**Hand-over note: six-rotor heavy-lift drone**

The customer is an integrator. They buy a bare carrier drone, fit lidar, spraying gear or parcel holds for their own clients, and train the crews. They want 60 aircraft a year.

**Lifting:** 25 kg of payload, 55 kg at most at take-off. Full thrust must stay at 1.6 times that weight until the packs sag to 39.6 V.

**Payload:** their frames take four M5 bolts, 240 mm across the aircraft by 380 mm along it. The 240 varies by up to 10 mm either way. The tallest load is 380 mm. It needs 12 V at 1 A.

**Packs:** they own the batteries: two hard cases of 186 x 146 x 100 mm, 5.9 kg each, 44.4 V (50.4 V full), used in parallel. Crews change them without tools.

**Moving it:** between fields it rides assembled on a trailer 2 m wide. For longer trips everything goes into cases 800 mm long and wide inside. Crews rebuild it on site, and a rotor that turns the wrong way must not end up in the wrong place.

**Landing:** 0.5 m/s at full mass. It must stand on a 20° slope with packs fitted and no payload.

**Safety:** anyone working at the rotors needs a way, on the aircraft, to keep all motors from starting. A fault in that device must not stop a motor in flight. Nor may the loss of one satellite receiver or one autopilot supply end the flight.

**Weather:** they fly only when it is dry.

**Price:** about 14,000 euros without packs, so there is no money for moulds or press tools.

**Our side:** we are a machining and assembly shop. We do not lay up carbon fibre or stock it, and two fitters build the whole aircraft.

---

**What the numbers ask for**

At 55 kg each of the six rotors holds 55 x 9.81 / 6 = 90 N in hover. The 1.6 margin makes that 144 N, on sagging packs. On the ground I take 365 N at each of four feet for the 0.5 m/s touchdown, which is 2.7 times the weight. That landing, not flight, turns out to size the arms.

**Fitting big rotors onto a 2 m trailer**

Large, slow propellers save power, but they need room. Fixed blades inside 2 m, with 55 mm between discs and the aircraft turned to its narrowest width, could be only 697 mm across. I choose 774 mm, which needs about 10 % less hover power, since power falls as the diameter grows. The motors then stand 829 mm from the centre. Open, the tips span 2,432 mm, and 2,210 mm at the narrowest, so the blades must fold. Folded inward along the arms they leave the motor pads outermost, at 2 x 882 = 1,764 mm.

For the cases the arms have to come off or fold. Arms hinged down at the hub's rim would hang with their motors outward, about 2 x (348 + 92) = 880 mm across, too wide for the case. So they plug in. The hub is 711 mm across and a loose arm with its motor 633 mm long.

**Two thin plates and six plug-in arms**

A single 4 mm plate has a bending stiffness of 4³/12 = 5 mm⁴ per mm of width. Two 2 mm plates with 100 mm between them reach 2 x 2 x 51² = 10,400, as far as the brackets and posts tie them together, and most of the electronics fit between them. We have no carbon, so the plates are 7075-T6, routed from sheet. A full disc weighs 1.1 kg per millimetre of thickness, so I stay at 2 mm and cut windows.

Each arm is a 40 x 1 mm tube of 7075, held in two milled 6061 brackets 95 mm apart. A landing foot stands 734 mm from the centre. At the inner key hole, 369 mm out, it bends the tube with 365 N x 365 mm = 133 N m. Over the 1,044 mm³ left beside the holes that is 128 MPa, even if the bonded collar took nothing, against a yield of about 500. A 2 mm wall would add 1 kg to the aircraft.

The outer bracket takes 365 x 481 / 95 = 1.85 kN in that landing, so it is 10 mm thick. The inner one has a 30° funnel that catches the tube. Three M5 screws hold the arm. Their flange differs top from bottom, and brackets and collars stand point up on anticlockwise arms and point down on the others. An upright arm therefore fits only where its direction of turning belongs.

**Legs, packs and payload**

Plumb legs under four of the outer arm brackets would put the tipping line 174 mm from the centre. With the centre of mass about 520 mm up, the aircraft would tip at 18°, short of the 20° asked. Splaying legs from there would put their bending into a 2 mm plate. I hang four legs from the arms instead, 25° out from plumb, which moves the line to 367 mm and the angle to 35°. Each leg is a 25 x 1 mm 7075 tube in a stepped seat and a guide, with one pull-out pin. Below the bonded plug that backs the pin hole it sees 154 N x 436 mm / 435 mm³ = 154 MPa of bending.

Packs under the hub would cost the payload 100 mm of height. I drop them through windows in the top plate onto rubber strips on hung floors, 45 mm below its upper face. The window edges then hold each case near its middle. One shock cord crosses each pack and unhooks by hand.

The payload bolts to four slots in the lower plate, 5.5 x 40 mm, close to the inner brackets. They take pitches from about 205 to 275 mm.

**Drive**

The propeller gives 170 N at 4,500 rpm for 6 N m. A bought outrunner of 135 rpm/V makes 0.071 N m per ampere, so that takes 85 A; hover takes 3.2 N m, against 4.2 N m rated. A slower winding of 100 rpm/V could not pass 3,960 rpm at 39.6 V, or 132 N, which misses the margin. The faster one has the opposite fault: on full packs it would run 6,800 rpm unloaded, and the blades bear 4,800. So each speed controller governs its rotor to 4,500 rpm, 85 A in the phases and 75 A from the bus.

A 90 g blade with its centre of mass some 170 mm out pulls 3.4 kN. A ground stainless bush, 8 mm across, carries that at 48 MPa in double shear and, by estimate, 195 MPa in bending. Its screw only clamps the bush.

A loose propeller would fit any motor. So the fitters bond a 2 mm pin into each motor bell, 18° to one side of the line through the hinges on anticlockwise rotors and to the other side on clockwise ones. Each propeller's hub has a hole for its own pin only. The wrong one is held 7 mm up, and its screws reach just 6.5 mm below it. If it tips on the pin, some of them can touch their threads, but the hub then leans by over 10° and cannot be drawn flat. The bells are all drilled alike through a jig, 5 mm deep in 10 mm of metal.

**Current, compasses and a safe stop**

Six times 75 A is 450 A, shared by four plug pairs at 113 A each; the fuses bear 125 A. Contacts for 120 A would run at 94 % of their rating, so the plugs have 150 A ones, which run at 75 %. The copper bars lie plus over minus on the two faces of a 3 mm insulator, so that their fields largely cancel at the compasses. Side by side they would be easier to reach, but the loop would be wider.

Three leads run inside each arm to bullet sockets at its root. The slot where they leave the tube is open at the end, so the leads come out with the arm. Crossing two of them would reverse the motor, so their three plugs are glued into one shell. Together they are 38.6 mm across and pass the brackets' 40 mm bores. The shell's key enters a slot in the cap over the sockets; turned over, it meets the foot of the block before the pins touch.

The regulator board, whose circuit is not drawn here, has two 5 V rails, either of which runs the autopilot, and a fused 12 V outlet of 1.5 A. Two satellite receivers stand on posts. The speed controllers' throttle inputs need 5 V, which comes by two switched feeds. A latching button under the rear rim, below the rotors, shuts both. In flight its contacts are open, so a broken lead cannot stop a motor. A knock on it would stop all six, so a collar under its nut stands 3 mm further out than the button. The bore of 16 mm lets a fingertip in.

**Making 60 a year**

No moulds are allowed: one of 6,000 euros would add 100 euros to each of the first year's aircraft. The bus covers and plug shells are therefore printed in nylon powder. Plates are routed or cut by laser, brackets and clamps milled, posts and the button's collar turned and tubes sawn. Motors, blades, controllers and radios are bought whole.

The fitters load the lower plate with brackets, controllers and bus, build the top plate with its hung electronics tray, and join the two. Arms, legs, motors and propellers follow. A propeller comes off whole by four captive screws. Before the top plate is lifted, the tray's plugs come out and the ties that hold leads to the plate are cut. The controllers' limits are read back before fitting, and each motor's direction and top speed are checked before the propellers go on.

**Check against the brief**

- **Payload and take-off mass:** met on paper. I budget 13.3 kg without packs; a piece-by-piece estimate is nearer 15.2 kg. With 11.8 kg of packs and 25 kg of payload that makes 52 kg. To be weighed.
- **Thrust margin:** likely, but not yet shown. At 39.6 V the 75 A limit leaves about 158 N a rotor, 1.75 times the weight, if 85 % of the power drawn reaches the shafts. Under 74 % the margin is missed, so the thrust is to be measured at that voltage.
- **Payload frame:** met, 205 to 275 mm against 230 to 250.
- **Payload height:** met. There are 437 mm under the screw heads, and 406 mm at the antenna below the front rim.
- **Payload supply:** met on paper at the board, 1.5 A. The lead down is the integrator's.
- **Packs without tools:** met, provided that each pack has two pairs of mating plugs.
- **Trailer and cases:** met, 1,764 and 711 mm, provided that the crew ties the folded blades to the arms for the ride. The rotors turn freely, and nothing fitted keeps the blades pointing inward, so six hook-and-loop straps must come in the box, one for each arm. They are not in the model yet. A turn round arm and blades takes about 320 mm, and the straps are to be 500 mm long.
- **Rotors in their places:** met on paper. The keyed roots place the arms, the plug shells keep each motor's direction, and the pins in the bells refuse the wrong propeller. A single blade would still fit either hub, so spares are sold as whole propellers. A direction test follows each rebuild all the same.
- **Touchdown:** tubes met by calculation. I estimate the outer bracket's posts at about 200 MPa, against a yield near 275. To be drop-tested.
- **Slope:** met against tipping, about 35°, and by estimate for grip. Standing there takes a friction of tan 20° = 0.36. Polyethylene feet would give about 0.2 to 0.3 on smooth hard ground, so the feet are rubber plugs, for which I take 0.6 there when it is dry. Their grip at 20° is to be tested.
- **Motor lock-out:** met on paper for a broken lead or contact, with one condition, but not yet for a button that closes in flight. The collar guards the button against knocks in flight, though something narrower than its 16 mm bore could still press it. That, or a fault in the button that closes both poles, would stop all six motors, so this point stays open: the board's circuit must be made to ignore the button while the motors turn. But a broken button lead can leave one feed live on the ground, so both red lights on the board must be dark before anyone works at the rotors. There is no main contactor; only unplugging the packs isolates everything. A dead light is dark too, so that must be done before anyone touches a blade.
- **Single faults:** met on paper for receivers and supplies; to be tested.
- **Dry weather:** met. The hub is open, and rain would reach the electronics.
- **Price:** not costed. Sheet parts, bought drives and the absence of moulds serve it. Before release the parts must be priced and the two fitters' hours timed, which will also show whether they can build 60 a year.

Two other weak spots remain. The fuses run at 90 % of their rating at the peak, and that only while the packs share the current evenly. They are overloaded once one pack gives over 56 % of the peak, so the sharing is to be measured at full thrust. The thin hub is springy, with a first mode I estimate near 13 Hz, so the autopilot's tuning needs flight tests.

design.py (build123d, millimetres) builds the pieces and their assembly, and ends with product, the parts list, where each made piece names the folder of its shop programs. Its other words: bodies: what moves as one, the first standing still; joins: how the copies of a body hold; joints: a tree, each at 0 in the pose drawn; stops: copies that meet at the end of a range; cables: drawn only; order: each copy with the way it comes from, and how far; show: about six seconds of the product at work; carries: the load of its use; yearly: how many are made in a year; spec: the ratings, loads, sizes and flows of such a product; drives: what moves each axis; tools: tool points with their payload; balances: it walks, flies, swims or balances. Part 1 of 3:

FILE: design.py
"""Heavy-lift hexacopter: two-plate hub, six plug-in arms, folding propellers, four pinned legs."""
import math
from collections import defaultdict

from build123d import *


UP = (Align.CENTER, Align.CENTER, Align.MIN)
DOWN = (Align.CENTER, Align.CENTER, Align.MAX)
SIDES = (-1, 1)
PITCH = {3: 0.5, 4: 0.7, 5: 0.8, 6: 1, 7: 0.75}
CLEAR = {3: 3.4, 4: 4.5, 5: 5.5, 6: 6.6}
LEAD_IN = 0.4
BOND = 0.25  # what is glued into a tube is this much under its bore

# Layout
MOTOR_R = 829
ARM_ANGLES = (0, 60, 120, 180, 240, 300)
LEG_ANGLES = (60, 120, 240, 300)
ROTOR_TURNS = (0, 4, 0, 0, 0, -1.5)
HUB_R, PLATE_T, HUB_GAP = 355.5, 2, 100
LOWER_Z = 441
FLOOR_Z = LOWER_Z + PLATE_T
ARM_Z = FLOOR_Z + HUB_GAP / 2
TOP_Z = FLOOR_Z + HUB_GAP
DECK_Z = TOP_Z + PLATE_T

# Windows and holes of the hub plates
RIM_R, WINDOW_CORNER = 336, 6
SPOKE_W = 114
ARM_SLOT_R, ARM_SLOT_L, ARM_SLOT_W = 304, 72, 30
RING_OUTER_R, RING_INNER_R = 277, 255
END_WINDOW_Y = 214
GUSSET_Y, GUSSET_SPOKE_W = 126, 72
BAY_X, BAY_W, BAY_L = 163, 150, 190
WELL_W, WELL_L = 124, 334
LOWER_WELL_W, LOWER_WELL_L = 104, 180
LOWER_CROSS_Y, LOWER_CROSS_W, LOWER_CROSS_L = 143, 130, 70
LOWER_END_NARROW, LOWER_END_WIDE = 96, 152
LOWER_SIDE_X, LOWER_SIDE_Y = 215, (57, 120)
LOWER_BAY_X, LOWER_BAY_W, LOWER_BAY_L = 142, 116, 180
LOWER_CORNER_AT, LOWER_CORNER_W, LOWER_CORNER_L = (196, 163), 72, 62
WIRE_HOLE_D, WIRE_HOLES = 24, ((83, 146), (83, 175), (272, 146), (256, 172))
PAYLOAD_SLOT_AT, PAYLOAD_SLOT_L, PAYLOAD_SLOT_W = (120, 190), 40, 5.5  # for M5 payload bolts, close to the inner brackets
TIE_AT = (76, 231)  # for the ties of the battery leads
POST_D, RIM_POST_R, INNER_POST_AT = 6, 346, (77, 120)
POST_THREAD = 9
SMA_X, SMA_Y, SMA_HOLE = 26, -345, 6.5  # SMA bulkhead, 1/4-36
BUTTON_AT, BUTTON_D, BUTTON_HOLE = (-26, 345), 7, 7.2  # under the rear rim, below the rotors and beside the battery plugs
BUTTON_TABS, BUTTON_TAIL = (4, 3), 17  # a pair of tabs for each of its two poles
BUTTON_TIE_AT, BUTTON_TIE_W = (6, 190), 8  # for the tie of the button's leads
GUARD_D, GUARD_BORE, GUARD_H, GUARD_FLOOR = 19, 16, 12, 2  # it stands 3 further out than the button

# Arm root
BRACKET_W, OUTER_BRACKET_T, INNER_BRACKET_T, BRACKET_BAR = 56, 10, 8, 6
BRACKET_POST, BRACKET_SCREW_Y, BRACKET_THREAD = 8, 24, 8.5
BRACKET_CORNER, BRACKET_HUB_R = 3.2, 26
OUTER_BRACKET_R, INNER_BRACKET_R = 348, 253
ARM_D, ARM_WALL = 40, 1
ARM_BORE = ARM_D + 0.1
FUNNEL, FUNNEL_ANGLE = 2.5, 30  # the inner bracket catches a tube end that is this far off
FUNNEL_DEPTH = FUNNEL / math.tan(math.radians(FUNNEL_ANGLE))
ARM_START, ARM_END = INNER_BRACKET_R - INNER_BRACKET_T / 2, 775
ARM_L = ARM_END - ARM_START
SLEEVE_L, SLEEVE_BORE = 10, 35
ROOT_SLOT_END, LEAD_SLOT_W = 290, 13  # the slot runs out at the tube's end, so that the leads trail through both brackets when the arm is drawn
COLLAR_R = OUTER_BRACKET_R + OUTER_BRACKET_T / 2
COLLAR_D, COLLAR_L, FLANGE_T = 46, 46, 6
FLANGE_BOLT_R, FLANGE_ANGLES, FLANGE_LOBE_R, FLANGE_WAIST_R, FLANGE_BLEND = 31, (90, 240, 300), 7.5, 26, 6
KEY_SCREWS, KEY_HOLE = (16, 28), 3.2

# Clamps on the arm tube
CLAMP_R, CLAMP_LUG, CLAMP_SPLIT = 23.5, 13, 1
SADDLE_W, SADDLE_L, SADDLE_FILLET = 57, 39, 4.2
STRAP_T, STRAP_SCREW_Y = 8, 24.5
SADDLE_END = ARM_END - MOTOR_R
STRAP_X = (SADDLE_END - STRAP_T / 2, SADDLE_END - SADDLE_L + STRAP_T / 2)
SADDLE_MID = SADDLE_END - SADDLE_L / 2
SADDLE_RELIEF, SADDLE_RECESS = 8, 3
MOTOR_SLOT_L = 24

# Motor pad
PAD_D, PAD_BORE, PAD_Z, PAD_T, PAD_FILLET = 106, 84, 6, 6, 8
PAD_SCREW_R = 48
NECK_WALL, NECK_BLEND = 1.5, 5  # under the pad, where it meets the saddle
MOTOR_PLATE_T, MOTOR_PLATE_HUB_R, MOTOR_PLATE_SPOKE, MOTOR_PLATE_HOLE = 3, 24, 16, 20
MOTOR_Z = PAD_Z + PAD_T + MOTOR_PLATE_T
MOTOR_BOLT_R = 17.5  # four M4 on a 35 mm circle

# Motor, a bought unit; heights from its mounting face
MOTOR_D, MOTOR_H = 84, 54
BASE_D, BASE_FOOT_D, BASE_CONE_H, BASE_H = 82, 66, 10, 14.5
BASE_WINDOW_R, BASE_SPOKE, BASE_SPOKES, LEAD_GAP = (22.5, 38.5), 9, 6, 16
BASE_THREAD = 9
STEM_D, STEM_SEAT_D, STEM_H = 28, 30, 38
SHAFT_D, SHAFT_START, SHAFT_COLLAR_D, SHAFT_COLLAR_Z = 10, 0.5, 15, 3  # its three preloaded bearings are drawn as a plain bore
STATOR_D, STATOR_H, STATOR_Z, SLOTS = 72, 15, 19, 24
STATOR_YOKE_R, TOOTH_W, TOOTH_TIP, COIL_END = 21, 3.4, 1.5, 3.5
POLES, MAGNET_H, AIR_GAP = 28, 16, 0.5
RING_Z, RING_H, RING_BORE = 15.5, 23, 79
RIB_FIRST, RIB_PITCH, RIBS, RIB_GROOVE_W, RIB_GROOVE_DEPTH = 7, 2.3, 6, 1, 0.6
BELL_Z = RING_Z + RING_H
BELL_SPIGOT_H, BELL_BORE, BELL_BOSS_D = 4, 75, 16
RING_PINS, RING_PIN_D, RING_PIN_L, RING_PIN_Z = 8, 2, 4, BELL_Z - BELL_SPIGOT_H / 2
BELL_RIM_Z, BELL_CEILING_Z, BELL_CEILING_R = 41, 44, 34.5
BELL_SHOULDER, BELL_ROOT, BELL_HUB_R, BELL_BLEND = (38, 47.5), (20, 50.5), 16, 8
BELL_SPOKES, BELL_SPOKE_W, BELL_WINDOW_CORNER = 8, 8, 8
BELL_BEVEL_Z, BELL_BEVEL_H, BELL_BEVEL = 45.5, 6, 30
SPIGOT_D, SPIGOT_SUNK, SPIGOT_PROUD = 12, 3, 2

# Propeller, 30.5 inch
PROP_BOLT_R, HINGE_R, FOLD = 11.5, 34, 94
HUB_PLATE_T, HUB_EAR_W, HUB_CENTRE_R, HUB_FILLET, HUB_KEY_HOLE = 3.5, 20, 16.5, 4, 3.8
HUB_COUNTERBORE_D, HUB_SCREW_Z, HUB_HEAD_ROOM = 7.5, 3.5, 3.3  # each captive hub screw can rise 7, clear of its 6.5 of thread
PLATE_SCREW_R, PLATE_COUNTERBORE = 10, (6, 4)  # four M3 draw the plate onto the yoke from below, their heads
PROP_KEY_R, PROP_KEY_ANGLE, PROP_KEY_D, PROP_KEY_SUNK, PROP_KEY_PROUD = 14, 18, 2, 5, 7  # it stands out further than the hub screws' 6.5 of thread
ROOT_R, ROOT_T, ROOT_L, ROOT_EDGE, ROOT_ROOM = 13, 7, 20, 2, 14.5
THRUST_WASHER = (18, 8.2, 1)
WAVE_WASHER, WAVE_GAP = (16, 8.4, 0.5), 0.7  # DIN 137 M8, 1.6 high when free and drawn flat, and its gap, which leaves the blade 0.2 of end play; it alone gives the hinge its friction
HINGE_GAP = ROOT_T + 2 * THRUST_WASHER[2] + WAVE_GAP
HUB_H = 2 * HUB_PLATE_T + HINGE_GAP
PLATE_BOSS_H = 2
YOKE_H = HUB_H - HUB_PLATE_T - PLATE_BOSS_H
BOSS_CORNER = 3
BOSS_STOP_Y, PAST_SQUARE = HUB_EAR_W / 2 - BOSS_CORNER, math.radians(FOLD - 90)
BOSS_STOP_X = HINGE_R - (ROOT_R + 0.03 + BOSS_CORNER + BOSS_STOP_Y * math.sin(PAST_SQUARE)) / math.cos(PAST_SQUARE)
HINGE_HOLE = 8
BUSH_D, BUSH_BORE, BUSH_EDGE = HINGE_HOLE - 0.03, 4.3, 0.3  # the hinge pin: it fills both ears, and its screw and nut clamp it alone
HINGE_WASHER = (12, 4.3, 1)  # ISO 7093
BLADE_Z = MOTOR_H + HUB_PLATE_T + THRUST_WASHER[2] + ROOT_T / 2
BLADE_EDGE, BLADE_CAMBER = 0.9, 0.045
# Span; leading edge y and z; trailing edge y and z; thickness; 1 for a flat root section, 0 for an aerofoil
BLADE_ROWS = (
    (8, 11, 0, -11, 0, 6, 1),
    (19, 12.8, 0, -12.8, 0, 6.8, 1),
    (36, 15.5, 1.2, -21, -5, 6.4, 0.5),
    (55, 20, 2.5, -36, -13, 6.2, 0.1),
    (82, 23.5, 3, -43, -16, 6, 0),
    (120, 25, 3, -43, -14, 5.6, 0),
    (170, 22, 2.5, -39, -10.5, 4.8, 0),
    (225, 18, 2, -33, -7.3, 4, 0),
    (275, 14, 1.2, -26, -5, 3.3, 0),
    (312, 11, 0.6, -20.5, -3.7, 2.7, 0),
    (337, 8.5, 1, -15, -2, 2.2, 0),
    (353, 4, 3.5, -6, 2.5, 1.5, 0),
)

# Leg
LEG_R, LEG_CLAMP_X = 531, 16
LEG_CLAMP_W, LEG_CLAMP_T, LEG_CLAMP_FILLET = 60, 7, 2.1
LEG_CLAMP_SCREW_Y, LEG_CLAMP_SIDE_Z, LEG_CLAMP_HOLE = 23.5, 5.5, 3.2
CHEEK_T, CHEEK_W, CHEEK_TOP, CHEEK_KNEES, CHEEK_CORNER = 4, 42, 10, (-24, -40), 3
CHEEK_UPPER_WINDOW = (0, -9.5, 19, 19)
CHEEK_LOWER_WINDOW = ((-10, -41), (0, -65), (14, -58), (11, -35))
SPLAY, SEAT_AT, GUIDE_DROP, GUIDE_T = 25, (-8.5, -34.2), 35.5, 9
SEAT_L, SEAT_T, SEAT_DEPTH, SEAT_HOLE, SEAT_SCREW_X, SEAT_THREAD = 39.5, 7, 4.5, 18, 15, 7.5
LEG_D, LEG_WALL, LEG_L = 25, 1, 498
LEG_BORE = LEG_D + 0.1
LEG_TOP = SEAT_DEPTH - SEAT_T / 2
LEG_PIN_D, LEG_PIN_GRIP, LEG_PIN_L, LEG_PIN_HOLE, LEG_PIN_DROP = 6, 40, 47, 6.2, GUIDE_DROP + LEG_TOP
PIN_SHOULDER, PIN_TAB, PIN_EYE_D, PIN_BALL_D = (10, 2), (3.5, 10), 2.5, 2.5
PIN_BALL_OUT = 0.14  # the sprung ball stands 0.55 out and holds 20 N; it is drawn as the bore presses it in
LEG_PLUG_L, LEG_PLUG_BORE = 66, 19  # it backs the tube to 30 below the pin hole
PIN_RING_D, PIN_RING_WIRE, PIN_EYE_Z = 25, 1.5, 7.25
FOOT_H, FOOT_DEPTH, FOOT_WALL, FOOT_RIB, FOOT_GRIP = 4, 13, 1.6, (1.2, 0.9), 0.06

# Phase connector block
BLOCK_AT, BLOCK_FOOT, BLOCK_FOOT_T = (290, 46), (56, 24), 3
BLOCK_L, BLOCK_W, BLOCK_H, CAP_T = 46, 18, 12, 6
BULLET_PITCH, BULLET_WAY, BULLET_L = 15, 7, 24
BULLET_D, BULLET_PIN_D, BULLET_PLUG_L = 8.6, 5.5, 10
BULLET_Z = BLOCK_H - BULLET_WAY / 2
SHELL_W, SHELL_H = 34, 11  # open at both sides, so that shell and plugs pass the brackets' bores
SHELL_KEY, SHELL_KEY_RISE, SHELL_KEY_REACH, SHELL_KEY_WAY = (4, 4.2), 4.8, 11, 4.6  # the key reaches further than the plugs' pins

# Speed controllers on their shelves
DECK_T = 2
SHELF_X, SHELF_W, SHELF_L, SHELF_POST_AT, SHELF_RISE = 144, 112, 236, (47, 110), 20
ESC_L, ESC_W, ESC_H, ESC_PITCH, ESC_SCREW_X = 82, 37, 18, 70, 35
ESC_SOCKET_L, ESC_PLUG, ESC_PLUG_L, ESC_POLE_Y = 8, (21, 10), 20, 5.5  # XT90
TOP_RPM, PHASE_AMPS, BUS_AMPS = 4500, 85, 75  # each controller's own limits, which guard the blades, the motor, and the plugs and fuses
SHELF_Z = FLOOR_Z + SHELF_RISE

# Battery bays: a cased pack of 186 x 146, about 100 high, drops through each window, whose edges hold it near its middle, onto a floor
BAY_DEPTH, BAY_FLOOR_T, BAY_BAR_W, BAY_BAR_X, BAY_BAR_L, BAY_EAR_R, BAY_FLOOR_CORNER = 45, 2, 18, 62, 160, 5, 4
BAY_FLOOR_Z = TOP_Z - BAY_DEPTH - BAY_FLOOR_T
PAD_STRIP_L, PAD_STRIP_T = 150, 2
RAIL_W, RAIL_H, RAIL_CORNER = 12, 6, 3
ANCHOR_X, ANCHOR_L, ANCHOR_W, ANCHOR_T, ANCHOR_SCREW_Y = (82, 244), 80, 7, 4, 36
ANCHOR_EYE_L, ANCHOR_H, ANCHOR_CORNER, CORD_D = 16, 14, 2.1, 6
ANCHOR_EYE_D, ANCHOR_MOUTH = CORD_D + 0.5, 4.6  # the cord is squeezed in and out through the mouth
ANCHOR_EYE_Z = ANCHOR_T + ANCHOR_EYE_D / 2

# Avionics tray
TRAY_W, TRAY_L, TRAY_Z = 118, 350, 516
TRAY_TOP = TRAY_Z + DECK_T
DAMPER_AT, DAMPER_D, DAMPER_H, DAMPER_STUD, DAMPER_THREAD = (73, 148), 15, 15, 10, 4
CUP_D, CUP_H, CUP_REACH, CUP_BOSS_D = 28, 13, 20, 15
CUP_POCKET, CUP_RECESS, CUP_BOSS_RECESS_D = (22, 8), (23, 2.5), 10
CUP_Z = DECK_Z + DAMPER_H - CUP_POCKET[1]
TRAY_POST_AT, TRAY_POST_L = (DAMPER_AT[0] - CUP_REACH, DAMPER_AT[1]), CUP_Z - TRAY_TOP
MAST_AT, MAST_L = (42, 95), 80
MAST_BAR_W, MAST_BAR_DISC, MAST_CABLE_WAY = 12, 44, 13  # the antenna's plug passes its cable way
GPS_D, GPS_H, GPS_SCREW_X = 67, 15, 13
GPS_SEAM_Z, GPS_SEAM, GPS_LIGHT_X, GPS_LIGHT, GPS_LIGHT_Z = 6, 0.4, 26, (16, 4), 12.8
CARRIER, CARRIER_SCREW_AT, CUBE = (44, 94, 17), (17, 40), (38, 38, 22)
SOCKET, SOCKET_KEY, SOCKET_PITCH, SOCKET_Y, SIGNAL_PLUG_H = (10, 4, 4), (3, 1), 13, (26, 34, 42), 7
SUPPLY_SOCKET, SUPPLY_SOCKET_X = (16, 5), 10
MODEM, MODEM_AT, MODEM_SCREW_Y = (27, 57, 13), (27, -146), 18
RECEIVER, RECEIVER_AT, RECEIVER_SCREW_Y = (30, 44, 12), (-25, -150), 12
JACK_X, JACK_Z, JACK_L, COAX_PLUG_L = {"modem": (-6, 6), "receiver": (9,)}, 6, 7, 16  # SMA jacks in the radios' front faces
TRAY_SLOT_AT, TRAY_SLOT_L, TRAY_SLOT_W = (43, -3), 80, 10
TIE_SLOT, TIE_SLOT_X, TIE_SLOT_Y = (12, 4.5), 48, (-115, -134)

# Power bus: plus bar over minus bar on the two faces of one insulator, so that their fields cancel at the compasses
BOX_W, BOX_L, BOX_Y, BOX_CORNER, BOX_SCREW_AT = 126, 106, 147, 5, (58, 48)
COVER_H, COVER_WALL, COVER_LEDGE_X, INSULATOR_T = 20, 1.6, 49, 3
NOTCH_H, NOTCH_PLAY, TAP_NOTCH_W = 11, 1, 32
BUS_L, BUS_W, BUS_T, BUS_Y, BUS_PITCH = 108, 10, 8, -21, 14
BUS_Z, BOX_END = FLOOR_Z + COVER_H, BOX_Y + BOX_L / 2
ESC_ROWS, PACK_ROWS, TAP_ROWS = (-3, -2, -1, 1, 2, 3), (-3, -2, 2, 3), (-1, 0, 1)  # the M5 terminals, counted from the middle of a bar
FUSE_PITCH, FUSE_W, FUSE_T, FUSE_BODY = 30, 10, 1, (14, 12, 8)
FUSE_POST, FUSE_FOOT, FUSE_POST_CORNER, FUSE_POST_PLAY = (10, 12), (10, 30, 1.5), 2.1, 0.2  # a post's window in the keeper, and the seat of its foot, which takes the screw's 4 N m
KEEPER, KEEPER_SCREWS = (116, 36, 3), ((53, 0), (18, 11))
TAP_FUSE_BODY, TAP_FUSE_END = (22, 11, 10), 30
SMALL_LUG = (5.3, 10, 1.7, 24, 5.5, 3.8, 8)  # hole, palm width and thickness, length, tube, its bore and its length
LARGE_LUG = (5.3, 10, 2, 27, 7, 4.6, 10)
TAP_LUG = (5.3, 10, 1, 20, 3.4, 1.8, 5)
PACK_LEAD_D, ESC_LEAD_D, TAP_LEAD_D = 6, 4.2, 2
SENSOR, SENSOR_WINDOW, SENSOR_AT, SENSOR_SCREW_X = (36, 12, 16), (22, 8, 7.5), (2.5 * BUS_PITCH, 41), 14.5

# Regulator board
BOARD_W, BOARD_L, BOARD_T, BOARD_Y, BOARD_SCREW_AT, BOARD_RISE = 92, 68, 1.6, 136, (41, 29), 10
BOARD_HOLE, BOARD_CORNER = 3.2, 3
BOARD_Z = TRAY_TOP + BOARD_RISE
BOARD_INLET_X, BOARD_PLUG_H = -40, 14
BOARD_PLUGS = {
    "rail a": (39, -18), "rail b": (39, 0), "payload": (39, 18), "volts": (0, -30),
    "button a": (29.5, -12.4), "button b": (29.5, 5.6), "servo a": (29.5, -23.6), "servo b": (29.5, -5.6),
}
BOARD_SIGNAL_H = 6
STAGES = ("rail a", "rail b", "payload")
PLUG_L, PLUG_W, PLUG_GROOVE_X, PLUG_GROOVE_D = 48, 16, 30, 4.8

# The autopilot's sockets that are in use: column, row from the middle outward, and end of the carrier
SOCKETS = {
    "front antenna": (-1, 2, -1), "receiver": (0, 2, -1), "modem": (1, 2, -1),
    **{("throttle", s, -1): (s, 1, -1) for s in SIDES}, **{("throttle", s, 0): (s, 0, -1) for s in SIDES}, ("throttle", -1, 1): (0, 0, -1), ("throttle", 1, 1): (0, 1, -1),
    **{("current", s): (s, 0, 1) for s in SIDES}, "servo a": (0, 0, 1), "servo b": (1, 1, 1), "rear antenna": (-1, 1, 1), "volts": (0, 1, 1),
}
SOCKET_AT = {use: (column * SOCKET_PITCH, end * SOCKET_Y[row]) for use, (column, row, end) in SOCKETS.items()}
SUPPLY_AT = {"rail a": (-SUPPLY_SOCKET_X, SOCKET_Y[2]), "rail b": (SUPPLY_SOCKET_X, SOCKET_Y[2])}


def corners(x, y):
    return [(i * x, j * y) for i in SIDES for j in SIDES]


def polar(r, angle):
    return r * math.cos(math.radians(angle)), r * math.sin(math.radians(angle))


def turned(point, angle):
    return tuple(Vector(*point).rotate(Axis.Z, angle))[:2]


def tapped_hole(d, depth):
    """A blind metric thread, with its tap drill three pitches deeper."""
    Hole(d / 2, depth)
    Hole((d - PITCH[d]) / 2, depth + 3 * PITCH[d])


def circles(part, d):
    return part.edges().filter_by(GeomType.CIRCLE).filter_by(lambda e: abs(2 * e.radius - d) < 0.001)


def half_section(points):
    with BuildSketch(Plane.XZ) as section:
        Polygon(*points, align=None)
    return section.sketch


def sleeve(d, bore, length):
    with BuildPart() as part:
        Cylinder(d / 2, length, align=UP)
        Hole(bore / 2)
    return part.part


BRACKET_HOLES = [turned((r, s * BRACKET_SCREW_Y), a) for a in ARM_ANGLES for r in (OUTER_BRACKET_R, INNER_BRACKET_R) for s in SIDES]
POST_HOLES = [polar(RIM_POST_R, a + 30) for a in ARM_ANGLES] + corners(*INNER_POST_AT)
BLOCK_HOLES = [turned((BLOCK_AT[0] + s * BULLET_PITCH / 2, BLOCK_AT[1]), a) for a in ARM_ANGLES for s in SIDES]
SHELF_HOLES = [(s * SHELF_X + x, y) for s in SIDES for x, y in corners(*SHELF_POST_AT)]
ANCHORS = [s * x for s in SIDES for x in ANCHOR_X]
ANCHOR_HOLES = [(x, s * ANCHOR_SCREW_Y) for x in ANCHORS for s in SIDES]
BAY_FLOOR_HOLES = [(x - BAY_X, s * ANCHOR_SCREW_Y) for x in ANCHOR_X for s in SIDES]
BUTTON_TIE_HOLES = [(BUTTON_TIE_AT[0] + s * BUTTON_TIE_W / 2, BUTTON_TIE_AT[1]) for s in SIDES]
ESC_HOLES = [(s * ESC_SCREW_X, k * ESC_PITCH) for k in (-1, 0, 1) for s in SIDES]
FLANGE_HOLES = [polar(FLANGE_BOLT_R, a) for a in FLANGE_ANGLES]
PAD_HOLES = [polar(PAD_SCREW_R, 45 + 90 * k) for k in range(4)]
MOTOR_HOLES = [polar(MOTOR_BOLT_R, 45 + 90 * k) for k in range(4)]
PROP_HOLES = [polar(PROP_BOLT_R, 45 + 90 * k) for k in range(4)]
PLATE_HOLES = [polar(PLATE_SCREW_R, 90 * k) for k in range(4)]
PROP_KEY_PLACES = {s: polar(PROP_KEY_R, 90 + s * PROP_KEY_ANGLE) for s in SIDES}  # on the bell, by the rotor's direction
HINGE_HOLES = [(s * HINGE_R, 0) for s in SIDES]
STRAP_HOLES = [(x, s * STRAP_SCREW_Y) for x in STRAP_X for s in SIDES]
MODEM_HOLES = [(MODEM_AT[0], MODEM_AT[1] + s * MODEM_SCREW_Y) for s in SIDES]
RECEIVER_HOLES = [(RECEIVER_AT[0], RECEIVER_AT[1] + s * RECEIVER_SCREW_Y) for s in SIDES]
SENSOR_HOLES = [(i * SENSOR_AT[0] + j * SENSOR_SCREW_X, SENSOR_AT[1]) for i in SIDES for j in SIDES]
KEEPER_Y = BUS_Y + FUSE_PITCH
FUSE_POST_X = [row * BUS_PITCH for row in PACK_ROWS]
KEEPER_HOLES = [(s * x, KEEPER_Y + y) for s in SIDES for x, y in KEEPER_SCREWS]
BUS_HOLES = [(row * BUS_PITCH, 0) for row in sorted({*ESC_ROWS, *TAP_ROWS})]
BOX_HOLES = [(x, BOX_Y + y) for x, y in corners(*BOX_SCREW_AT)]
BOARD_HOLES = [(x, BOARD_Y + y) for x, y in corners(*BOARD_SCREW_AT)]
TRAY_HOLES = corners(*TRAY_POST_AT) + corners(*MAST_AT) + corners(*CARRIER_SCREW_AT) + MODEM_HOLES + RECEIVER_HOLES + BOARD_HOLES


def on_leg(along, across):
    """A place on the cheek, from the middle of the leg seat: down the leg, and outward across it."""
    x, z = turned((across, -along), SPLAY)
    return SEAT_AT[0] + x, SEAT_AT[1] + z


CHEEK_CLAMP_HOLES = corners(LEG_CLAMP_X, LEG_CLAMP_SIDE_Z)
CHEEK_SEAT_HOLES = [on_leg(drop, s * SEAT_SCREW_X) for drop in (0, GUIDE_DROP) for s in SIDES]


# Hub
def spoke_window(inner_r, outer_r, spoke_w, spokes, corner):
    """The opening about +X between two neighbouring spokes."""
    with BuildSketch() as window:
        Polygon((0, 0), polar(2 * outer_r, -180 / spokes), polar(2 * outer_r, 180 / spokes), align=None)
        Circle(outer_r, mode=Mode.INTERSECT)
        if inner_r:
            Circle(inner_r, mode=Mode.SUBTRACT)
        for s in SIDES:
            Rectangle(4 * outer_r, spoke_w, rotation=s * 180 / spokes, mode=Mode.SUBTRACT)
        fillet(window.vertices(), corner)
    return window.sketch


def top_end_window():
    with BuildSketch() as window:
        with Locations((0, END_WINDOW_Y)):
            Rectangle(HUB_R, HUB_R, align=(Align.CENTER, Align.MIN))
        Circle(RIM_R, mode=Mode.INTERSECT)
        for s in SIDES:
            with Locations(Rot(0, 0, 90 + s * 30) * Pos(0, -s * SPOKE_W / 2)):
                Rectangle(2 * HUB_R, HUB_R, align=(Align.CENTER, Align.MIN if s > 0 else Align.MAX), mode=Mode.SUBTRACT)
        fillet(window.vertices(), WINDOW_CORNER)
    return window.sketch


def top_gusset_window():
    with BuildSketch() as window:
        with Locations((0, GUSSET_Y)):
            Rectangle(HUB_R, HUB_R, align=Align.MIN)
        Circle(RING_INNER_R, mode=Mode.INTERSECT)
        with Locations(Rot(0, 0, 60) * Pos(0, -GUSSET_SPOKE_W / 2)):
            Rectangle(2 * HUB_R, HUB_R, align=(Align.CENTER, Align.MIN), mode=Mode.SUBTRACT)
        fillet(window.vertices(), WINDOW_CORNER)
    return window.sketch


def make_top_plate():
    with BuildPart() as plate:
        Cylinder(HUB_R, PLATE_T, align=UP)
        with BuildSketch():
            with Locations(Rot(0, 0, 30)):
                add(spoke_window(RING_OUTER_R, RIM_R, SPOKE_W, 6, WINDOW_CORNER))
            add(top_gusset_window())
            mirror(about=Plane.YZ)
            add(top_end_window())
            mirror(about=Plane.XZ)
            with PolarLocations(ARM_SLOT_R, 6):
                RectangleRounded(ARM_SLOT_L, ARM_SLOT_W, 3)
            with GridLocations(2 * BAY_X, 0, 2, 1):
                RectangleRounded(BAY_W, BAY_L, 3)
            RectangleRounded(WELL_W, WELL_L, WINDOW_CORNER)
        extrude(amount=PLATE_T, mode=Mode.SUBTRACT)
        with Locations(*BRACKET_HOLES, *POST_HOLES, *ANCHOR_HOLES, *BUTTON_TIE_HOLES):
            Hole(CLEAR[3] / 2)
        with Locations(*corners(*DAMPER_AT), *corners(*TIE_AT)[1::2]):
            Hole(CLEAR[4] / 2)
        with Locations((-SMA_X, SMA_Y), (SMA_X, SMA_Y)):
            Hole(SMA_HOLE / 2)
    return plate.part


def make_lower_plate():
    with BuildPart() as plate:
        Cylinder(HUB_R, PLATE_T, align=UP)
        with BuildSketch() as windows:
            with Locations((LOWER_SIDE_X, LOWER_SIDE_Y[0])):
                Rectangle(HUB_R, LOWER_SIDE_Y[1] - LOWER_SIDE_Y[0], align=Align.MIN)
            mirror(about=Plane.YZ)
            Polygon((LOWER_END_NARROW / 2, END_WINDOW_Y), (LOWER_END_WIDE / 2, RIM_R + 2), (-LOWER_END_WIDE / 2, RIM_R + 2), (-LOWER_END_NARROW / 2, END_WINDOW_Y), align=None)
            Circle(RIM_R, mode=Mode.INTERSECT)
            fillet(windows.vertices(), 2 * WINDOW_CORNER)
            with Locations((0, LOWER_CROSS_Y)):
                RectangleRounded(LOWER_CROSS_W, LOWER_CROSS_L, 2 * WINDOW_CORNER)
            mirror(about=Plane.XZ)
            RectangleRounded(LOWER_WELL_W, LOWER_WELL_L, 2 * WINDOW_CORNER)
            with GridLocations(2 * LOWER_BAY_X, 0, 2, 1):
                RectangleRounded(LOWER_BAY_W, LOWER_BAY_L, 2 * WINDOW_CORNER)
            with Locations(*corners(*LOWER_CORNER_AT)):
                RectangleRounded(LOWER_CORNER_W, LOWER_CORNER_L, 3 * WINDOW_CORNER)
            with PolarLocations(ARM_SLOT_R, 6):
                RectangleRounded(ARM_SLOT_L, ARM_SLOT_W, 3)
            with Locations(*corners(*PAYLOAD_SLOT_AT)):
                SlotOverall(PAYLOAD_SLOT_L, PAYLOAD_SLOT_W)
            with Locations(*[at for hole in WIRE_HOLES for at in corners(*hole)]):
                Circle(WIRE_HOLE_D / 2)
        extrude(amount=PLATE_T, mode=Mode.SUBTRACT)
        with Locations(*BRACKET_HOLES, *POST_HOLES, *BLOCK_HOLES, *SHELF_HOLES):
            Hole(CLEAR[3] / 2)
        with Locations(*BOX_HOLES):
            Hole(CLEAR[4] / 2)
        with Locations((SMA_X, SMA_Y)):
            Hole(SMA_HOLE / 2)
        with Locations(BUTTON_AT):
            Hole(BUTTON_HOLE / 2)
    return plate.part


def flange_outline():
    with BuildSketch() as outline:
        with BuildLine():
            for at, r in [((0, 0), FLANGE_WAIST_R)] + [(hole, FLANGE_LOBE_R) for hole in FLANGE_HOLES]:
                CenterArc(at, r, 0, 360)
        make_hull()
        Polygon((0, 0), *[polar(2 * FLANGE_BOLT_R, a) for a in FLANGE_ANGLES[1:]], align=None, mode=Mode.SUBTRACT)  # the valley between the two close lobes
        Circle(FLANGE_WAIST_R)
        with Locations(*FLANGE_HOLES[1:]):
            Circle(FLANGE_LOBE_R)
        fillet(outline.vertices().filter_by(lambda v: v.Y < 0 and abs(v.X) < FLANGE_WAIST_R / 2), FLANGE_BLEND)
    return outline.sketch


def bracket(thickness, windows, bolts, lead_in, lead_in_depth):
    """A frame between the hub plates, lying flat: X across the arm, Y up."""
    with BuildPart() as part:
        Box(BRACKET_W, HUB_GAP, thickness)
        extrude(windows, amount=thickness, both=True, mode=Mode.SUBTRACT)
        Hole(ARM_BORE / 2)
        with Locations((0, 0, thickness / 2)):
            Cone(ARM_BORE / 2, ARM_BORE / 2 + lead_in, lead_in_depth, align=DOWN, mode=Mode.SUBTRACT)
        if bolts:
            with Locations(*bolts):
                Hole(5 / 2)
        with Locations(*[Pos(x, y) * Rot(90, 0, 0) for x, y in corners(BRACKET_SCREW_Y, HUB_GAP / 2)]):
            tapped_hole(3, BRACKET_THREAD)
    return part.part


def make_outer_bracket():
    with BuildSketch() as windows:
        Rectangle(BRACKET_W - 2 * BRACKET_POST, HUB_GAP - 2 * BRACKET_BAR)
        add(flange_outline(), mode=Mode.SUBTRACT)
        fillet(windows.vertices().filter_by(lambda v: abs(abs(v.X) - BRACKET_W / 2 + BRACKET_POST) < 0.01), BRACKET_CORNER)
    return bracket(OUTER_BRACKET_T, windows.sketch, FLANGE_HOLES, LEAD_IN, LEAD_IN)


def make_inner_bracket():
    with BuildSketch() as windows:
        with GridLocations(0, HUB_GAP / 2 - BRACKET_BAR + BRACKET_HUB_R, 1, 2):
            RectangleRounded(BRACKET_W - 2 * BRACKET_POST, HUB_GAP / 2 - BRACKET_BAR - BRACKET_HUB_R, BRACKET_CORNER)
    return bracket(INNER_BRACKET_T, windows.sketch, [], FUNNEL, FUNNEL_DEPTH)


def post(length):
    with BuildPart() as part:
        Cylinder(POST_D / 2, length, align=UP)
        chamfer(part.edges().filter_by(GeomType.CIRCLE), 0.3)
        with Locations((0, 0, 0), (0, 0, length)):
            tapped_hole(3, POST_THREAD)
    return part.part


def make_hub_post():
    return post(HUB_GAP)


def make_tray_post():
    return post(TRAY_POST_L)


def make_antenna_post():
    return post(MAST_L)


def make_floor_post():
    return post(BAY_DEPTH)


def make_phase_block():
    with BuildPart() as block:
        with BuildSketch():
            RectangleRounded(*BLOCK_FOOT, 9)
        extrude(amount=BLOCK_FOOT_T)
        with BuildSketch():
            RectangleRounded(BLOCK_L, BLOCK_W, 3)
        extrude(amount=BLOCK_H)
        with Locations((0, 0, BLOCK_H)), GridLocations(BULLET_PITCH, 0, 3, 1):
            Box(BULLET_WAY, BLOCK_W, BULLET_WAY, align=DOWN, mode=Mode.SUBTRACT)
        with GridLocations(BULLET_PITCH, 0, 2, 1):
            Hole(CLEAR[3] / 2)
    return block.part


def make_phase_cap():
    with BuildPart() as cap:
        with BuildSketch() as outline:
            with GridLocations(BULLET_PITCH, 0, 3, 1):
                Circle(BLOCK_W / 2)
            fillet(outline.vertices().filter_by(lambda v: abs(v.Y) > 1), 4)
        extrude(amount=CAP_T)
        Box(SHELL_KEY_WAY, BLOCK_W, CAP_T, align=(Align.CENTER, Align.MIN, Align.MIN), mode=Mode.SUBTRACT)  # for the key of the plug shell
        with GridLocations(BULLET_PITCH, 0, 3, 1):
            Hole(5 / 2)  # sight holes over the connectors
        with GridLocations(BULLET_PITCH, 0, 2, 1):
            Hole(3 / 2)
    return cap.part


def make_controller_shelf():
    """It spreads the heat of three speed controllers, which lie on it in thermal paste."""
    with BuildPart() as shelf:
        with BuildSketch():
            RectangleRounded(SHELF_W, SHELF_L, 8)
            with GridLocations(0, ESC_PITCH, 1, 2):
                RectangleRounded(ESC_L, ESC_PITCH - ESC_W - 10, 5, mode=Mode.SUBTRACT)  # cooling air
        extrude(amount=DECK_T)
        with Locations(*corners(*SHELF_POST_AT), *ESC_HOLES):
            Hole(CLEAR[3] / 2)
    return shelf.part


def make_battery_floor():
    """It hangs from the cord anchors' screws, so that the cord's pull doesn't bend the top plate."""
    with BuildPart() as floor:
        with BuildSketch() as frame:
            with GridLocations(2 * BAY_BAR_X, 0, 2, 1):
                Rectangle(BAY_BAR_W, BAY_BAR_L)
            with GridLocations(0, 2 * ANCHOR_SCREW_Y, 1, 2):
                Rectangle(ANCHOR_X[1] - ANCHOR_X[0] + 2 * BAY_EAR_R, BAY_BAR_W)
            fillet(frame.vertices(), BAY_FLOOR_CORNER)
        extrude(amount=BAY_FLOOR_T)
        with Locations(*BAY_FLOOR_HOLES):
            Hole(CLEAR[3] / 2)
    return floor.part


def make_battery_pad():
    with BuildPart() as pad:
        Box(BAY_BAR_W, PAD_STRIP_L, PAD_STRIP_T, align=UP)
    return pad.part


def make_bay_rail():
    """It doubles the front edge of a bay, where the pack leans in fast flight."""
    with BuildPart() as rail:
        with BuildSketch():
            RectangleRounded(BAY_W, RAIL_W, RAIL_CORNER)
        extrude(amount=RAIL_H)
    return rail.part


def make_cord_anchor():
    """A hook on a long foot, lying flat: X along the foot, Y up."""
    upward = (Align.CENTER, Align.MIN)
    with BuildPart() as anchor:
        with BuildSketch() as hook:
            Rectangle(ANCHOR_L, ANCHOR_T, align=upward)
            Rectangle(ANCHOR_EYE_L, ANCHOR_H, align=upward)
            with Locations((0, ANCHOR_EYE_Z)):
                Circle(ANCHOR_EYE_D / 2, mode=Mode.SUBTRACT)
            with Locations((0, ANCHOR_T)):
                Rectangle(ANCHOR_EYE_L, ANCHOR_MOUTH, align=Align.MIN, mode=Mode.SUBTRACT)
            fillet(hook.vertices().filter_by(lambda v: abs(abs(v.X) - ANCHOR_EYE_L / 2) < 0.01), ANCHOR_CORNER)
        extrude(amount=ANCHOR_W / 2, both=True)
        with Locations(*[Pos(s * ANCHOR_SCREW_Y, 0) * Rot(90, 0, 0) for s in SIDES]):
            Hole(CLEAR[3] / 2)
    return anchor.part


def make_damper_cup():
    with BuildPart() as cup:
        with BuildSketch() as outline:
            Circle(CUP_D / 2)
            with Locations((-CUP_REACH, 0)):
                Circle(CUP_BOSS_D / 2)
            fillet(outline.vertices().filter_by(lambda v: abs(v.Y) > 1), 3.2)
        extrude(amount=CUP_H)
        Cylinder(CUP_POCKET[0] / 2, CUP_POCKET[1], align=UP, mode=Mode.SUBTRACT)
        with Locations((0, 0, CUP_H)):
            CounterBoreHole(CLEAR[4] / 2, CUP_RECESS[0] / 2, CUP_RECESS[1])
        with Locations((-CUP_REACH, 0, CUP_H)):
            CounterBoreHole(CLEAR[3] / 2, CUP_BOSS_RECESS_D / 2, CUP_RECESS[1])
    return cup.part


def make_avionics_tray():
    with BuildPart() as tray:
        with BuildSketch():
            RectangleRounded(TRAY_W, TRAY_L, 8)
            with GridLocations(2 * TRAY_SLOT_AT[0], 0, 2, 1), Locations((0, TRAY_SLOT_AT[1])):
                SlotOverall(TRAY_SLOT_L, TRAY_SLOT_W, rotation=90, mode=Mode.SUBTRACT)  # cable ways
            with Locations(*[(s * TIE_SLOT_X, y) for s in SIDES for y in TIE_SLOT_Y]):
                SlotOverall(*TIE_SLOT, mode=Mode.SUBTRACT)
        extrude(amount=DECK_T)
        with Locations(*TRAY_HOLES):
            Hole(CLEAR[3] / 2)
    return tray.part


def make_antenna_bar():
    with BuildPart() as bar:
        with BuildSketch() as outline:
            SlotCenterToCenter(2 * MAST_AT[0], MAST_BAR_W)
            Circle(MAST_BAR_DISC / 2)
            fillet(outline.vertices().filter_by(lambda v: abs(v.X) < MAST_BAR_DISC / 2 and 1 < abs(v.Y) < MAST_BAR_W), 6)
        extrude(amount=DECK_T)
        with Locations(*[(s * x, 0) for s in SIDES for x in (MAST_AT[0], GPS_SCREW_X)]):
            Hole(CLEAR[3] / 2)
        Hole(MAST_CABLE_WAY / 2)
    return bar.part


def make_bus_bar():
    with BuildPart() as bar:
        Box(BUS_L, BUS_W, BUS_T, align=UP)
        with Locations(*BUS_HOLES):
            Hole(5 / 2)
    return bar.part


def post_openings(size):
    with BuildSketch() as openings:
        with Locations(*[(x, KEEPER_Y) for x in FUSE_POST_X]):
            RectangleRounded(*size[:2], FUSE_POST_CORNER)
    return openings.sketch


def make_bus_insulator():
    """The fuse posts' seats are blind, so that no plus metal shows on the minus side."""
    with BuildPart() as insulator:
        with BuildSketch():
            RectangleRounded(BOX_W, BOX_L, BOX_CORNER)
        extrude(amount=INSULATOR_T)
        with Locations(*corners(*BOX_SCREW_AT)):
            Hole(CLEAR[4] / 2)
        with Locations(*SENSOR_HOLES, *KEEPER_HOLES):
            Hole(CLEAR[3] / 2)
        with BuildSketch(Plane.XY.offset(INSULATOR_T)):
            add(post_openings(FUSE_FOOT))
        extrude(amount=-FUSE_FOOT[2], mode=Mode.SUBTRACT)
    return insulator.part


def make_fuse_post():
    """The terminal between a pack's lead and its fuse; its foot hangs below z = 0."""
    with BuildPart() as terminal:
        for size, height in ((FUSE_POST, BUS_T), (FUSE_FOOT, -FUSE_FOOT[2])):
            with BuildSketch():
                RectangleRounded(size[0] - FUSE_POST_PLAY, size[1] - FUSE_POST_PLAY, FUSE_POST_CORNER)
            extrude(amount=height)
        Hole(5 / 2)
    return terminal.part


def make_post_keeper():
    """It holds the four posts' feet down in their seats; its screws touch nothing live."""
    with BuildPart() as keeper:
        with BuildSketch():
            with Locations((0, KEEPER_Y)):
                RectangleRounded(*KEEPER[:2], BOX_CORNER)
            add(post_openings(FUSE_POST), mode=Mode.SUBTRACT)
        extrude(amount=KEEPER[2])
        with Locations(*KEEPER_HOLES):
            Hole(CLEAR[3] / 2)
    return keeper.part

def make_bus_cover():
    """One for each face of the insulator; its rim lies on z = 0, and its ledges keep the bar down."""
    with BuildPart() as cover:
        with BuildSketch():
            RectangleRounded(BOX_W, BOX_L, BOX_CORNER)
        extrude(amount=COVER_H)
        with BuildSketch():
            Rectangle(BOX_W - 2 * COVER_WALL, BOX_L - 2 * COVER_WALL)
            with Locations(*corners(BOX_W / 2, BOX_L / 2)):
                RectangleRounded(BOX_W - 2 * BOX_SCREW_AT[0] + 9, BOX_L - 2 * BOX_SCREW_AT[1] + 9, 4, mode=Mode.SUBTRACT)  # screw bosses
        extrude(amount=COVER_H - COVER_WALL, mode=Mode.SUBTRACT)
        with Locations(*[(s * (BOX_W / 2 + COVER_LEDGE_X) / 2, BUS_Y, COVER_H) for s in SIDES]):
            Box(BOX_W / 2 - COVER_LEDGE_X, 2 * COVER_WALL, COVER_H - BUS_T - 0.3, align=DOWN)
        for end, rows, width in ((-1, ESC_ROWS, ESC_LEAD_D), (1, PACK_ROWS, PACK_LEAD_D), (1, [0], TAP_NOTCH_W)):
            with Locations(*[(row * BUS_PITCH, end * BOX_L / 2) for row in rows]):
                Box(width + NOTCH_PLAY, 4 * COVER_WALL, NOTCH_H, align=UP, mode=Mode.SUBTRACT)
        with Locations(*corners(*BOX_SCREW_AT)):
            Hole(CLEAR[4] / 2)
    return cover.part


def make_regulator_board():
    with BuildPart() as board:
        with BuildSketch():
            RectangleRounded(BOARD_W, BOARD_L, BOARD_CORNER)
        extrude(amount=BOARD_T)
        with Locations(*corners(*BOARD_SCREW_AT)):
            Hole(BOARD_HOLE / 2)
    return board.part


# Arm
def make_arm_tube():
    with BuildPart() as tube:
        with BuildSketch(Plane.YZ):
            Circle(ARM_D / 2)
            Circle(ARM_D / 2 - ARM_WALL, mode=Mode.SUBTRACT)
        extrude(amount=ARM_L)
        with BuildSketch():
            with Locations((MOTOR_R + SADDLE_MID - ARM_START, 0)):
                SlotOverall(MOTOR_SLOT_L, LEAD_SLOT_W)
        extrude(amount=ARM_D, mode=Mode.SUBTRACT)
        with BuildSketch(Plane.XZ):
            SlotOverall(2 * (ROOT_SLOT_END - ARM_START), LEAD_SLOT_W)
        extrude(amount=-ARM_D, mode=Mode.SUBTRACT)
        with Locations(*[(COLLAR_R + x - ARM_START, 0) for x in KEY_SCREWS]):
            Hole(KEY_HOLE / 2)
    return tube.part


def make_tube_sleeve():
    with BuildPart() as part:
        add(sleeve(ARM_D - 2 * ARM_WALL - BOND, SLEEVE_BORE, SLEEVE_L))
        chamfer(circles(part, ARM_D - 2 * ARM_WALL - BOND), 0.3)
    return part.part


def make_arm_collar():
    with BuildPart() as collar:
        extrude(flange_outline(), amount=FLANGE_T)
        Cylinder(COLLAR_D / 2, COLLAR_L, align=UP)
        Hole(ARM_BORE / 2)
        chamfer(circles(collar, ARM_BORE).sort_by(Axis.Z)[-1:] + circles(collar, COLLAR_D).sort_by(Axis.Z)[-1:], LEAD_IN)
        with Locations(*FLANGE_HOLES):
            Hole(CLEAR[5] / 2)
        with Locations(*[Pos(0, COLLAR_D / 2, z) * Rot(90, 0, 0) for z in KEY_SCREWS]):
            Hole(3 / 2, COLLAR_D / 4)
    return collar.part


def clamp_section(width, corner):
    """Half of a split clamp round the arm tube, with a screw lug on each side."""
    with BuildSketch() as section:
        Circle(CLAMP_R)
        Rectangle(width, 2 * CLAMP_LUG)
        fillet(section.vertices().filter_by(lambda v: abs(v.X) < CLAMP_R and abs(abs(v.Y) - CLAMP_LUG) < 0.01), corner)
        Circle(ARM_D / 2, mode=Mode.SUBTRACT)
        with Locations((0, CLAMP_SPLIT / 2)):
            Rectangle(2 * width, width, align=(Align.CENTER, Align.MAX), mode=Mode.SUBTRACT)
    return section.sketch


def make_motor_mount():
    with BuildPart() as mount:
        with BuildSketch(Plane.XY.offset(CLAMP_SPLIT / 2)) as pad:
            Circle(PAD_D / 2)
            Rectangle(-SADDLE_END, SADDLE_W, align=(Align.MAX, Align.CENTER))
            fillet(pad.vertices().filter_by(lambda v: SADDLE_END + 1 < v.X < 0), PAD_FILLET)
            Circle(PAD_BORE / 2, mode=Mode.SUBTRACT)
        extrude(amount=PAD_Z + PAD_T - CLAMP_SPLIT / 2)
        with BuildSketch(Plane.XZ):
            with Locations((SADDLE_END + NECK_WALL, PAD_Z)):
                RectangleRounded(2 * PAD_D, PAD_D, NECK_BLEND, align=(Align.MIN, Align.MAX))
        extrude(amount=PAD_D, both=True, mode=Mode.SUBTRACT)
        extrude(Plane.YZ.offset(SADDLE_END) * clamp_section(SADDLE_W, SADDLE_FILLET), amount=SADDLE_L, dir=(-1, 0, 0))
        with Locations((SADDLE_MID, 0)):
            Box(SADDLE_L - 2 * STRAP_T, SADDLE_W, SADDLE_RELIEF, align=UP, mode=Mode.SUBTRACT)
        with BuildSketch():
            with Locations((SADDLE_MID, 0)):
                SlotOverall(MOTOR_SLOT_L, LEAD_SLOT_W)
                with GridLocations(0, SADDLE_W + 2 * SADDLE_RECESS, 1, 2):
                    RectangleRounded(SADDLE_L - 2 * STRAP_T, 4 * SADDLE_RECESS, SADDLE_RECESS + 0.2)
        extrude(amount=CLAMP_R, mode=Mode.SUBTRACT)
        with Locations(*STRAP_HOLES):
            Hole(CLEAR[3] / 2)
        with Locations(*PAD_HOLES):
            Hole(3 / 2)
    return mount.part


def make_mount_strap():
    with BuildPart() as strap:
        extrude(clamp_section(SADDLE_W, SADDLE_FILLET), amount=STRAP_T / 2, both=True)
        with Locations(*[Pos(s * STRAP_SCREW_Y, 0) * Rot(90, 0, 0) for s in SIDES]):
            Hole(3 / 2)
    return strap.part


def make_motor_plate():
    with BuildPart() as plate:
        with BuildSketch():
            Circle(PAD_D / 2)
            with PolarLocations(0, 4):
                add(spoke_window(MOTOR_PLATE_HUB_R, PAD_BORE / 2, MOTOR_PLATE_SPOKE, 4, 4), mode=Mode.SUBTRACT)
        extrude(amount=MOTOR_PLATE_T)
        Hole(MOTOR_PLATE_HOLE / 2)
        with Locations(*PAD_HOLES):
            Hole(CLEAR[3] / 2)
        with Locations(*MOTOR_HOLES):
            Hole(CLEAR[4] / 2)
    return plate.part


# Motor; each part stands at its height over the mounting face
SHAFT_BORE = SHAFT_D + 0.04
SPIGOT_Z, SHAFT_END = MOTOR_H - SPIGOT_SUNK, MOTOR_H + SPIGOT_PROUD
BASE_OUTSIDE = [(BASE_FOOT_D / 2, 0), (BASE_D / 2, BASE_CONE_H), (BASE_D / 2, BASE_H), (STEM_SEAT_D / 2, BASE_H), (STEM_SEAT_D / 2, STATOR_Z), (STEM_D / 2, STATOR_Z), (STEM_D / 2, STEM_H - LEAD_IN), (STEM_D / 2 - LEAD_IN, STEM_H)]
BASE_INSIDE = [(SHAFT_BORE / 2, STEM_H), (SHAFT_BORE / 2, SHAFT_COLLAR_Z + 0.05), (SHAFT_COLLAR_D / 2 + 2, SHAFT_COLLAR_Z + 0.05), (SHAFT_COLLAR_D / 2 + 2, 0)]
BELL_OUTSIDE = [(RING_BORE / 2, BELL_Z - BELL_SPIGOT_H), (RING_BORE / 2, BELL_Z), (MOTOR_D / 2, BELL_Z), (MOTOR_D / 2, BELL_RIM_Z), BELL_SHOULDER, BELL_ROOT, (BELL_HUB_R, MOTOR_H)]
BELL_INSIDE = [(SHAFT_D / 2, MOTOR_H), (SHAFT_D / 2, STEM_H + 0.05), (BELL_BOSS_D / 2, STEM_H + 0.05), (BELL_BOSS_D / 2, BELL_CEILING_Z), (BELL_CEILING_R, BELL_CEILING_Z), (BELL_BORE / 2, BELL_RIM_Z), (BELL_BORE / 2, BELL_Z - BELL_SPIGOT_H)]
SHAFT_OUTSIDE = [(SHAFT_COLLAR_D / 2, SHAFT_START), (SHAFT_COLLAR_D / 2, SHAFT_COLLAR_Z), (SHAFT_D / 2, SHAFT_COLLAR_Z), (SHAFT_D / 2, SPIGOT_Z), (SPIGOT_D / 2 - 0.02, SPIGOT_Z), (SPIGOT_D / 2 - 0.02, SHAFT_END - LEAD_IN), (SPIGOT_D / 2 - 0.02 - LEAD_IN, SHAFT_END)]
RING_PIN_ANGLES = [360 * k / RING_PINS for k in range(RING_PINS)]


def ring_pin_places(r):
    """At radius r, with Z pointing outward."""
    return [Rot(0, 0, angle) * Pos(r, 0, RING_PIN_Z) * Rot(0, 90, 0) for angle in RING_PIN_ANGLES]


def base_window():
    return spoke_window(*BASE_WINDOW_R, BASE_SPOKE, BASE_SPOKES, 3.2)


def bell_window():
    return spoke_window(0, MOTOR_D / 2 + 3 * BELL_WINDOW_CORNER, BELL_SPOKE_W, BELL_SPOKES, BELL_WINDOW_CORNER)


def make_motor_base():
    with BuildPart() as base:
        revolve(half_section(BASE_OUTSIDE + BASE_INSIDE), Axis.Z)
        with BuildSketch():
            with PolarLocations(0, BASE_SPOKES):
                add(base_window())
            with Locations((-BASE_D / 2, 0)):
                Rectangle(LEAD_GAP, LEAD_GAP)  # way out for the leads
        extrude(amount=BASE_H, mode=Mode.SUBTRACT)
        with Locations(*MOTOR_HOLES):
            tapped_hole(4, BASE_THREAD)
    return base.part


def make_motor_bell():
    with BuildPart() as bell:
        with BuildSketch(Plane.XZ) as section:
            Polygon(*BELL_OUTSIDE, *BELL_INSIDE, align=None)
            fillet(section.vertices().filter_by(lambda v: min(math.dist((v.X, v.Y), at) for at in (BELL_SHOULDER, BELL_ROOT)) < 0.01), BELL_BLEND)
        revolve(axis=Axis.Z)
        with BuildSketch(Plane.XY.offset(BELL_RIM_Z)):
            with PolarLocations(0, BELL_SPOKES):
                add(bell_window())
        extrude(amount=MOTOR_H, mode=Mode.SUBTRACT)
        with BuildSketch(Plane.XY.offset(BELL_BEVEL_Z)):
            with PolarLocations(0, BELL_SPOKES):
                add(bell_window())
        extrude(amount=BELL_BEVEL_H, taper=-BELL_BEVEL, mode=Mode.SUBTRACT)
        with Locations((0, 0, MOTOR_H)):
            Hole(SPIGOT_D / 2 + 0.1, SPIGOT_SUNK)
        with Locations(*PROP_HOLES):
            Hole(4 / 2)
        with Locations(*[(x, y, MOTOR_H) for x, y in PROP_KEY_PLACES.values()]):
            Hole(PROP_KEY_D / 2 + 0.05, PROP_KEY_SUNK)  # drilled by the fitters; one of the two takes the propeller key
        with Locations(*ring_pin_places(RING_BORE / 2)):
            Hole(RING_PIN_D / 2, RING_PIN_L)
    return bell.part


def make_rotor_ring():
    with BuildPart() as ring:
        with Locations((0, 0, RING_Z)):
            add(sleeve(MOTOR_D, RING_BORE, RING_H))
        with Locations(*[(0, 0, RING_Z + RIB_FIRST + k * RIB_PITCH) for k in range(RIBS)]):
            add(sleeve(MOTOR_D + 2, MOTOR_D - 2 * RIB_GROOVE_DEPTH, RIB_GROOVE_W), mode=Mode.SUBTRACT)
        with Locations(*ring_pin_places(MOTOR_D / 2)):
            Hole(RING_PIN_D / 2, RING_PIN_L)
    return ring.part


def make_ring_pin():
    with BuildPart() as pin:
        Cylinder(RING_PIN_D / 2, RING_PIN_L, align=UP)
        chamfer(pin.edges().filter_by(GeomType.CIRCLE), 0.2)
    return pin.part


def make_motor_shaft():
    with BuildPart() as shaft:
        revolve(half_section([(0, SHAFT_START), *SHAFT_OUTSIDE, (0, SHAFT_END)]), Axis.Z)
    return shaft.part


def make_stator_core():
    with BuildPart() as core:
        with BuildSketch(Plane.XY.offset(STATOR_Z)):
            Circle(STATOR_D / 2)
            Circle(STATOR_D / 2 - TOOTH_TIP, mode=Mode.SUBTRACT)
            with PolarLocations(STATOR_D / 2, SLOTS, 180 / SLOTS):
                Rectangle(4 * TOOTH_TIP, TOOTH_TIP, mode=Mode.SUBTRACT)
            with PolarLocations(0, SLOTS):
                Rectangle(STATOR_D / 2 - TOOTH_TIP / 2, TOOTH_W, align=(Align.MIN, Align.CENTER))
            Circle(STATOR_YOKE_R)
            Circle(STEM_D / 2, mode=Mode.SUBTRACT)
        extrude(amount=STATOR_H)
    return core.part


def make_stator_winding():
    inner, outer = STATOR_YOKE_R + 1, STATOR_D / 2 - TOOTH_TIP - 0.7
    with BuildPart() as coil:
        for r in (inner, outer):
            with BuildSketch(Plane.YZ.offset(r)):
                RectangleRounded(2 * math.pi * r / SLOTS - 0.4, STATOR_H + 2 * COIL_END, 2.4)
        loft()
        Box(STATOR_D, TOOTH_W, STATOR_H, mode=Mode.SUBTRACT)
    with BuildPart() as winding:
        with Locations((0, 0, STATOR_Z + STATOR_H / 2)), PolarLocations(0, SLOTS):
            add(coil.part)
        with Locations((0, 0, STATOR_Z - COIL_END + 1)):
            add(sleeve(2 * inner + 1, 2 * inner - 3, 2))  # the links between the coils
    return winding.part


def make_magnet_ring():
    bore, z = STATOR_D + 2 * AIR_GAP, STATOR_Z + (STATOR_H - MAGNET_H) / 2
    with BuildPart() as magnets:
        with Locations((0, 0, z - 1)):
            add(sleeve(RING_BORE, bore, MAGNET_H + 1))
        with Locations((0, 0, z)), PolarLocations(bore / 2, POLES):
            Box(10, 1.5, MAGNET_H, align=UP, mode=Mode.SUBTRACT)
    return magnets.part


# Propeller
def round_the_centre(bar):
    with BuildSketch() as outline:
        add(bar)
        Circle(HUB_CENTRE_R)
        fillet(outline.vertices().filter_by(lambda v: abs(v.X) < HUB_CENTRE_R and abs(abs(v.Y) - HUB_EAR_W / 2) < 0.01), HUB_FILLET)
    return outline.sketch


def hub_outline():
    with BuildSketch() as ears:
        SlotCenterToCenter(2 * HINGE_R, HUB_EAR_W)
    return round_the_centre(ears.sketch)


def boss_outline():
    """The hub's centre boss; its four end corners stop the folded blades."""
    with BuildSketch() as stops:
        RectangleRounded(2 * (BOSS_STOP_X + BOSS_CORNER), HUB_EAR_W, BOSS_CORNER)
        with Locations(*HINGE_HOLES):
            Circle(ROOT_ROOM, mode=Mode.SUBTRACT)
    return round_the_centre(stops.sketch)


def hub_yoke(sense):
    with BuildPart() as yoke:
        extrude(hub_outline(), amount=HUB_PLATE_T)
        extrude(boss_outline(), amount=YOKE_H)
        Hole(SPIGOT_D / 2)
        with Locations(*[(x, y, YOKE_H) for x, y in PROP_HOLES]):
            CounterBoreHole(CLEAR[4] / 2, HUB_COUNTERBORE_D / 2, YOKE_H - HUB_SCREW_Z)
        with Locations(*[Pos(*at) * Rot(180, 0, 0) for at in PLATE_HOLES]):
            CounterBoreHole(CLEAR[3] / 2, PLATE_COUNTERBORE[0] / 2, PLATE_COUNTERBORE[1])
        with Locations(Pos(*polar(PROP_KEY_R, sense * PROP_KEY_ANGLE)) * Rot(180, 0, 0)):
            Hole(PROP_KEY_D / 2 + 0.2, PROP_KEY_PROUD + 0.5)
        with Locations(*HINGE_HOLES):
            Hole(HINGE_HOLE / 2)
    return yoke.part


def make_ccw_yoke():
    return hub_yoke(1)


def make_cw_yoke():
    return hub_yoke(-1)
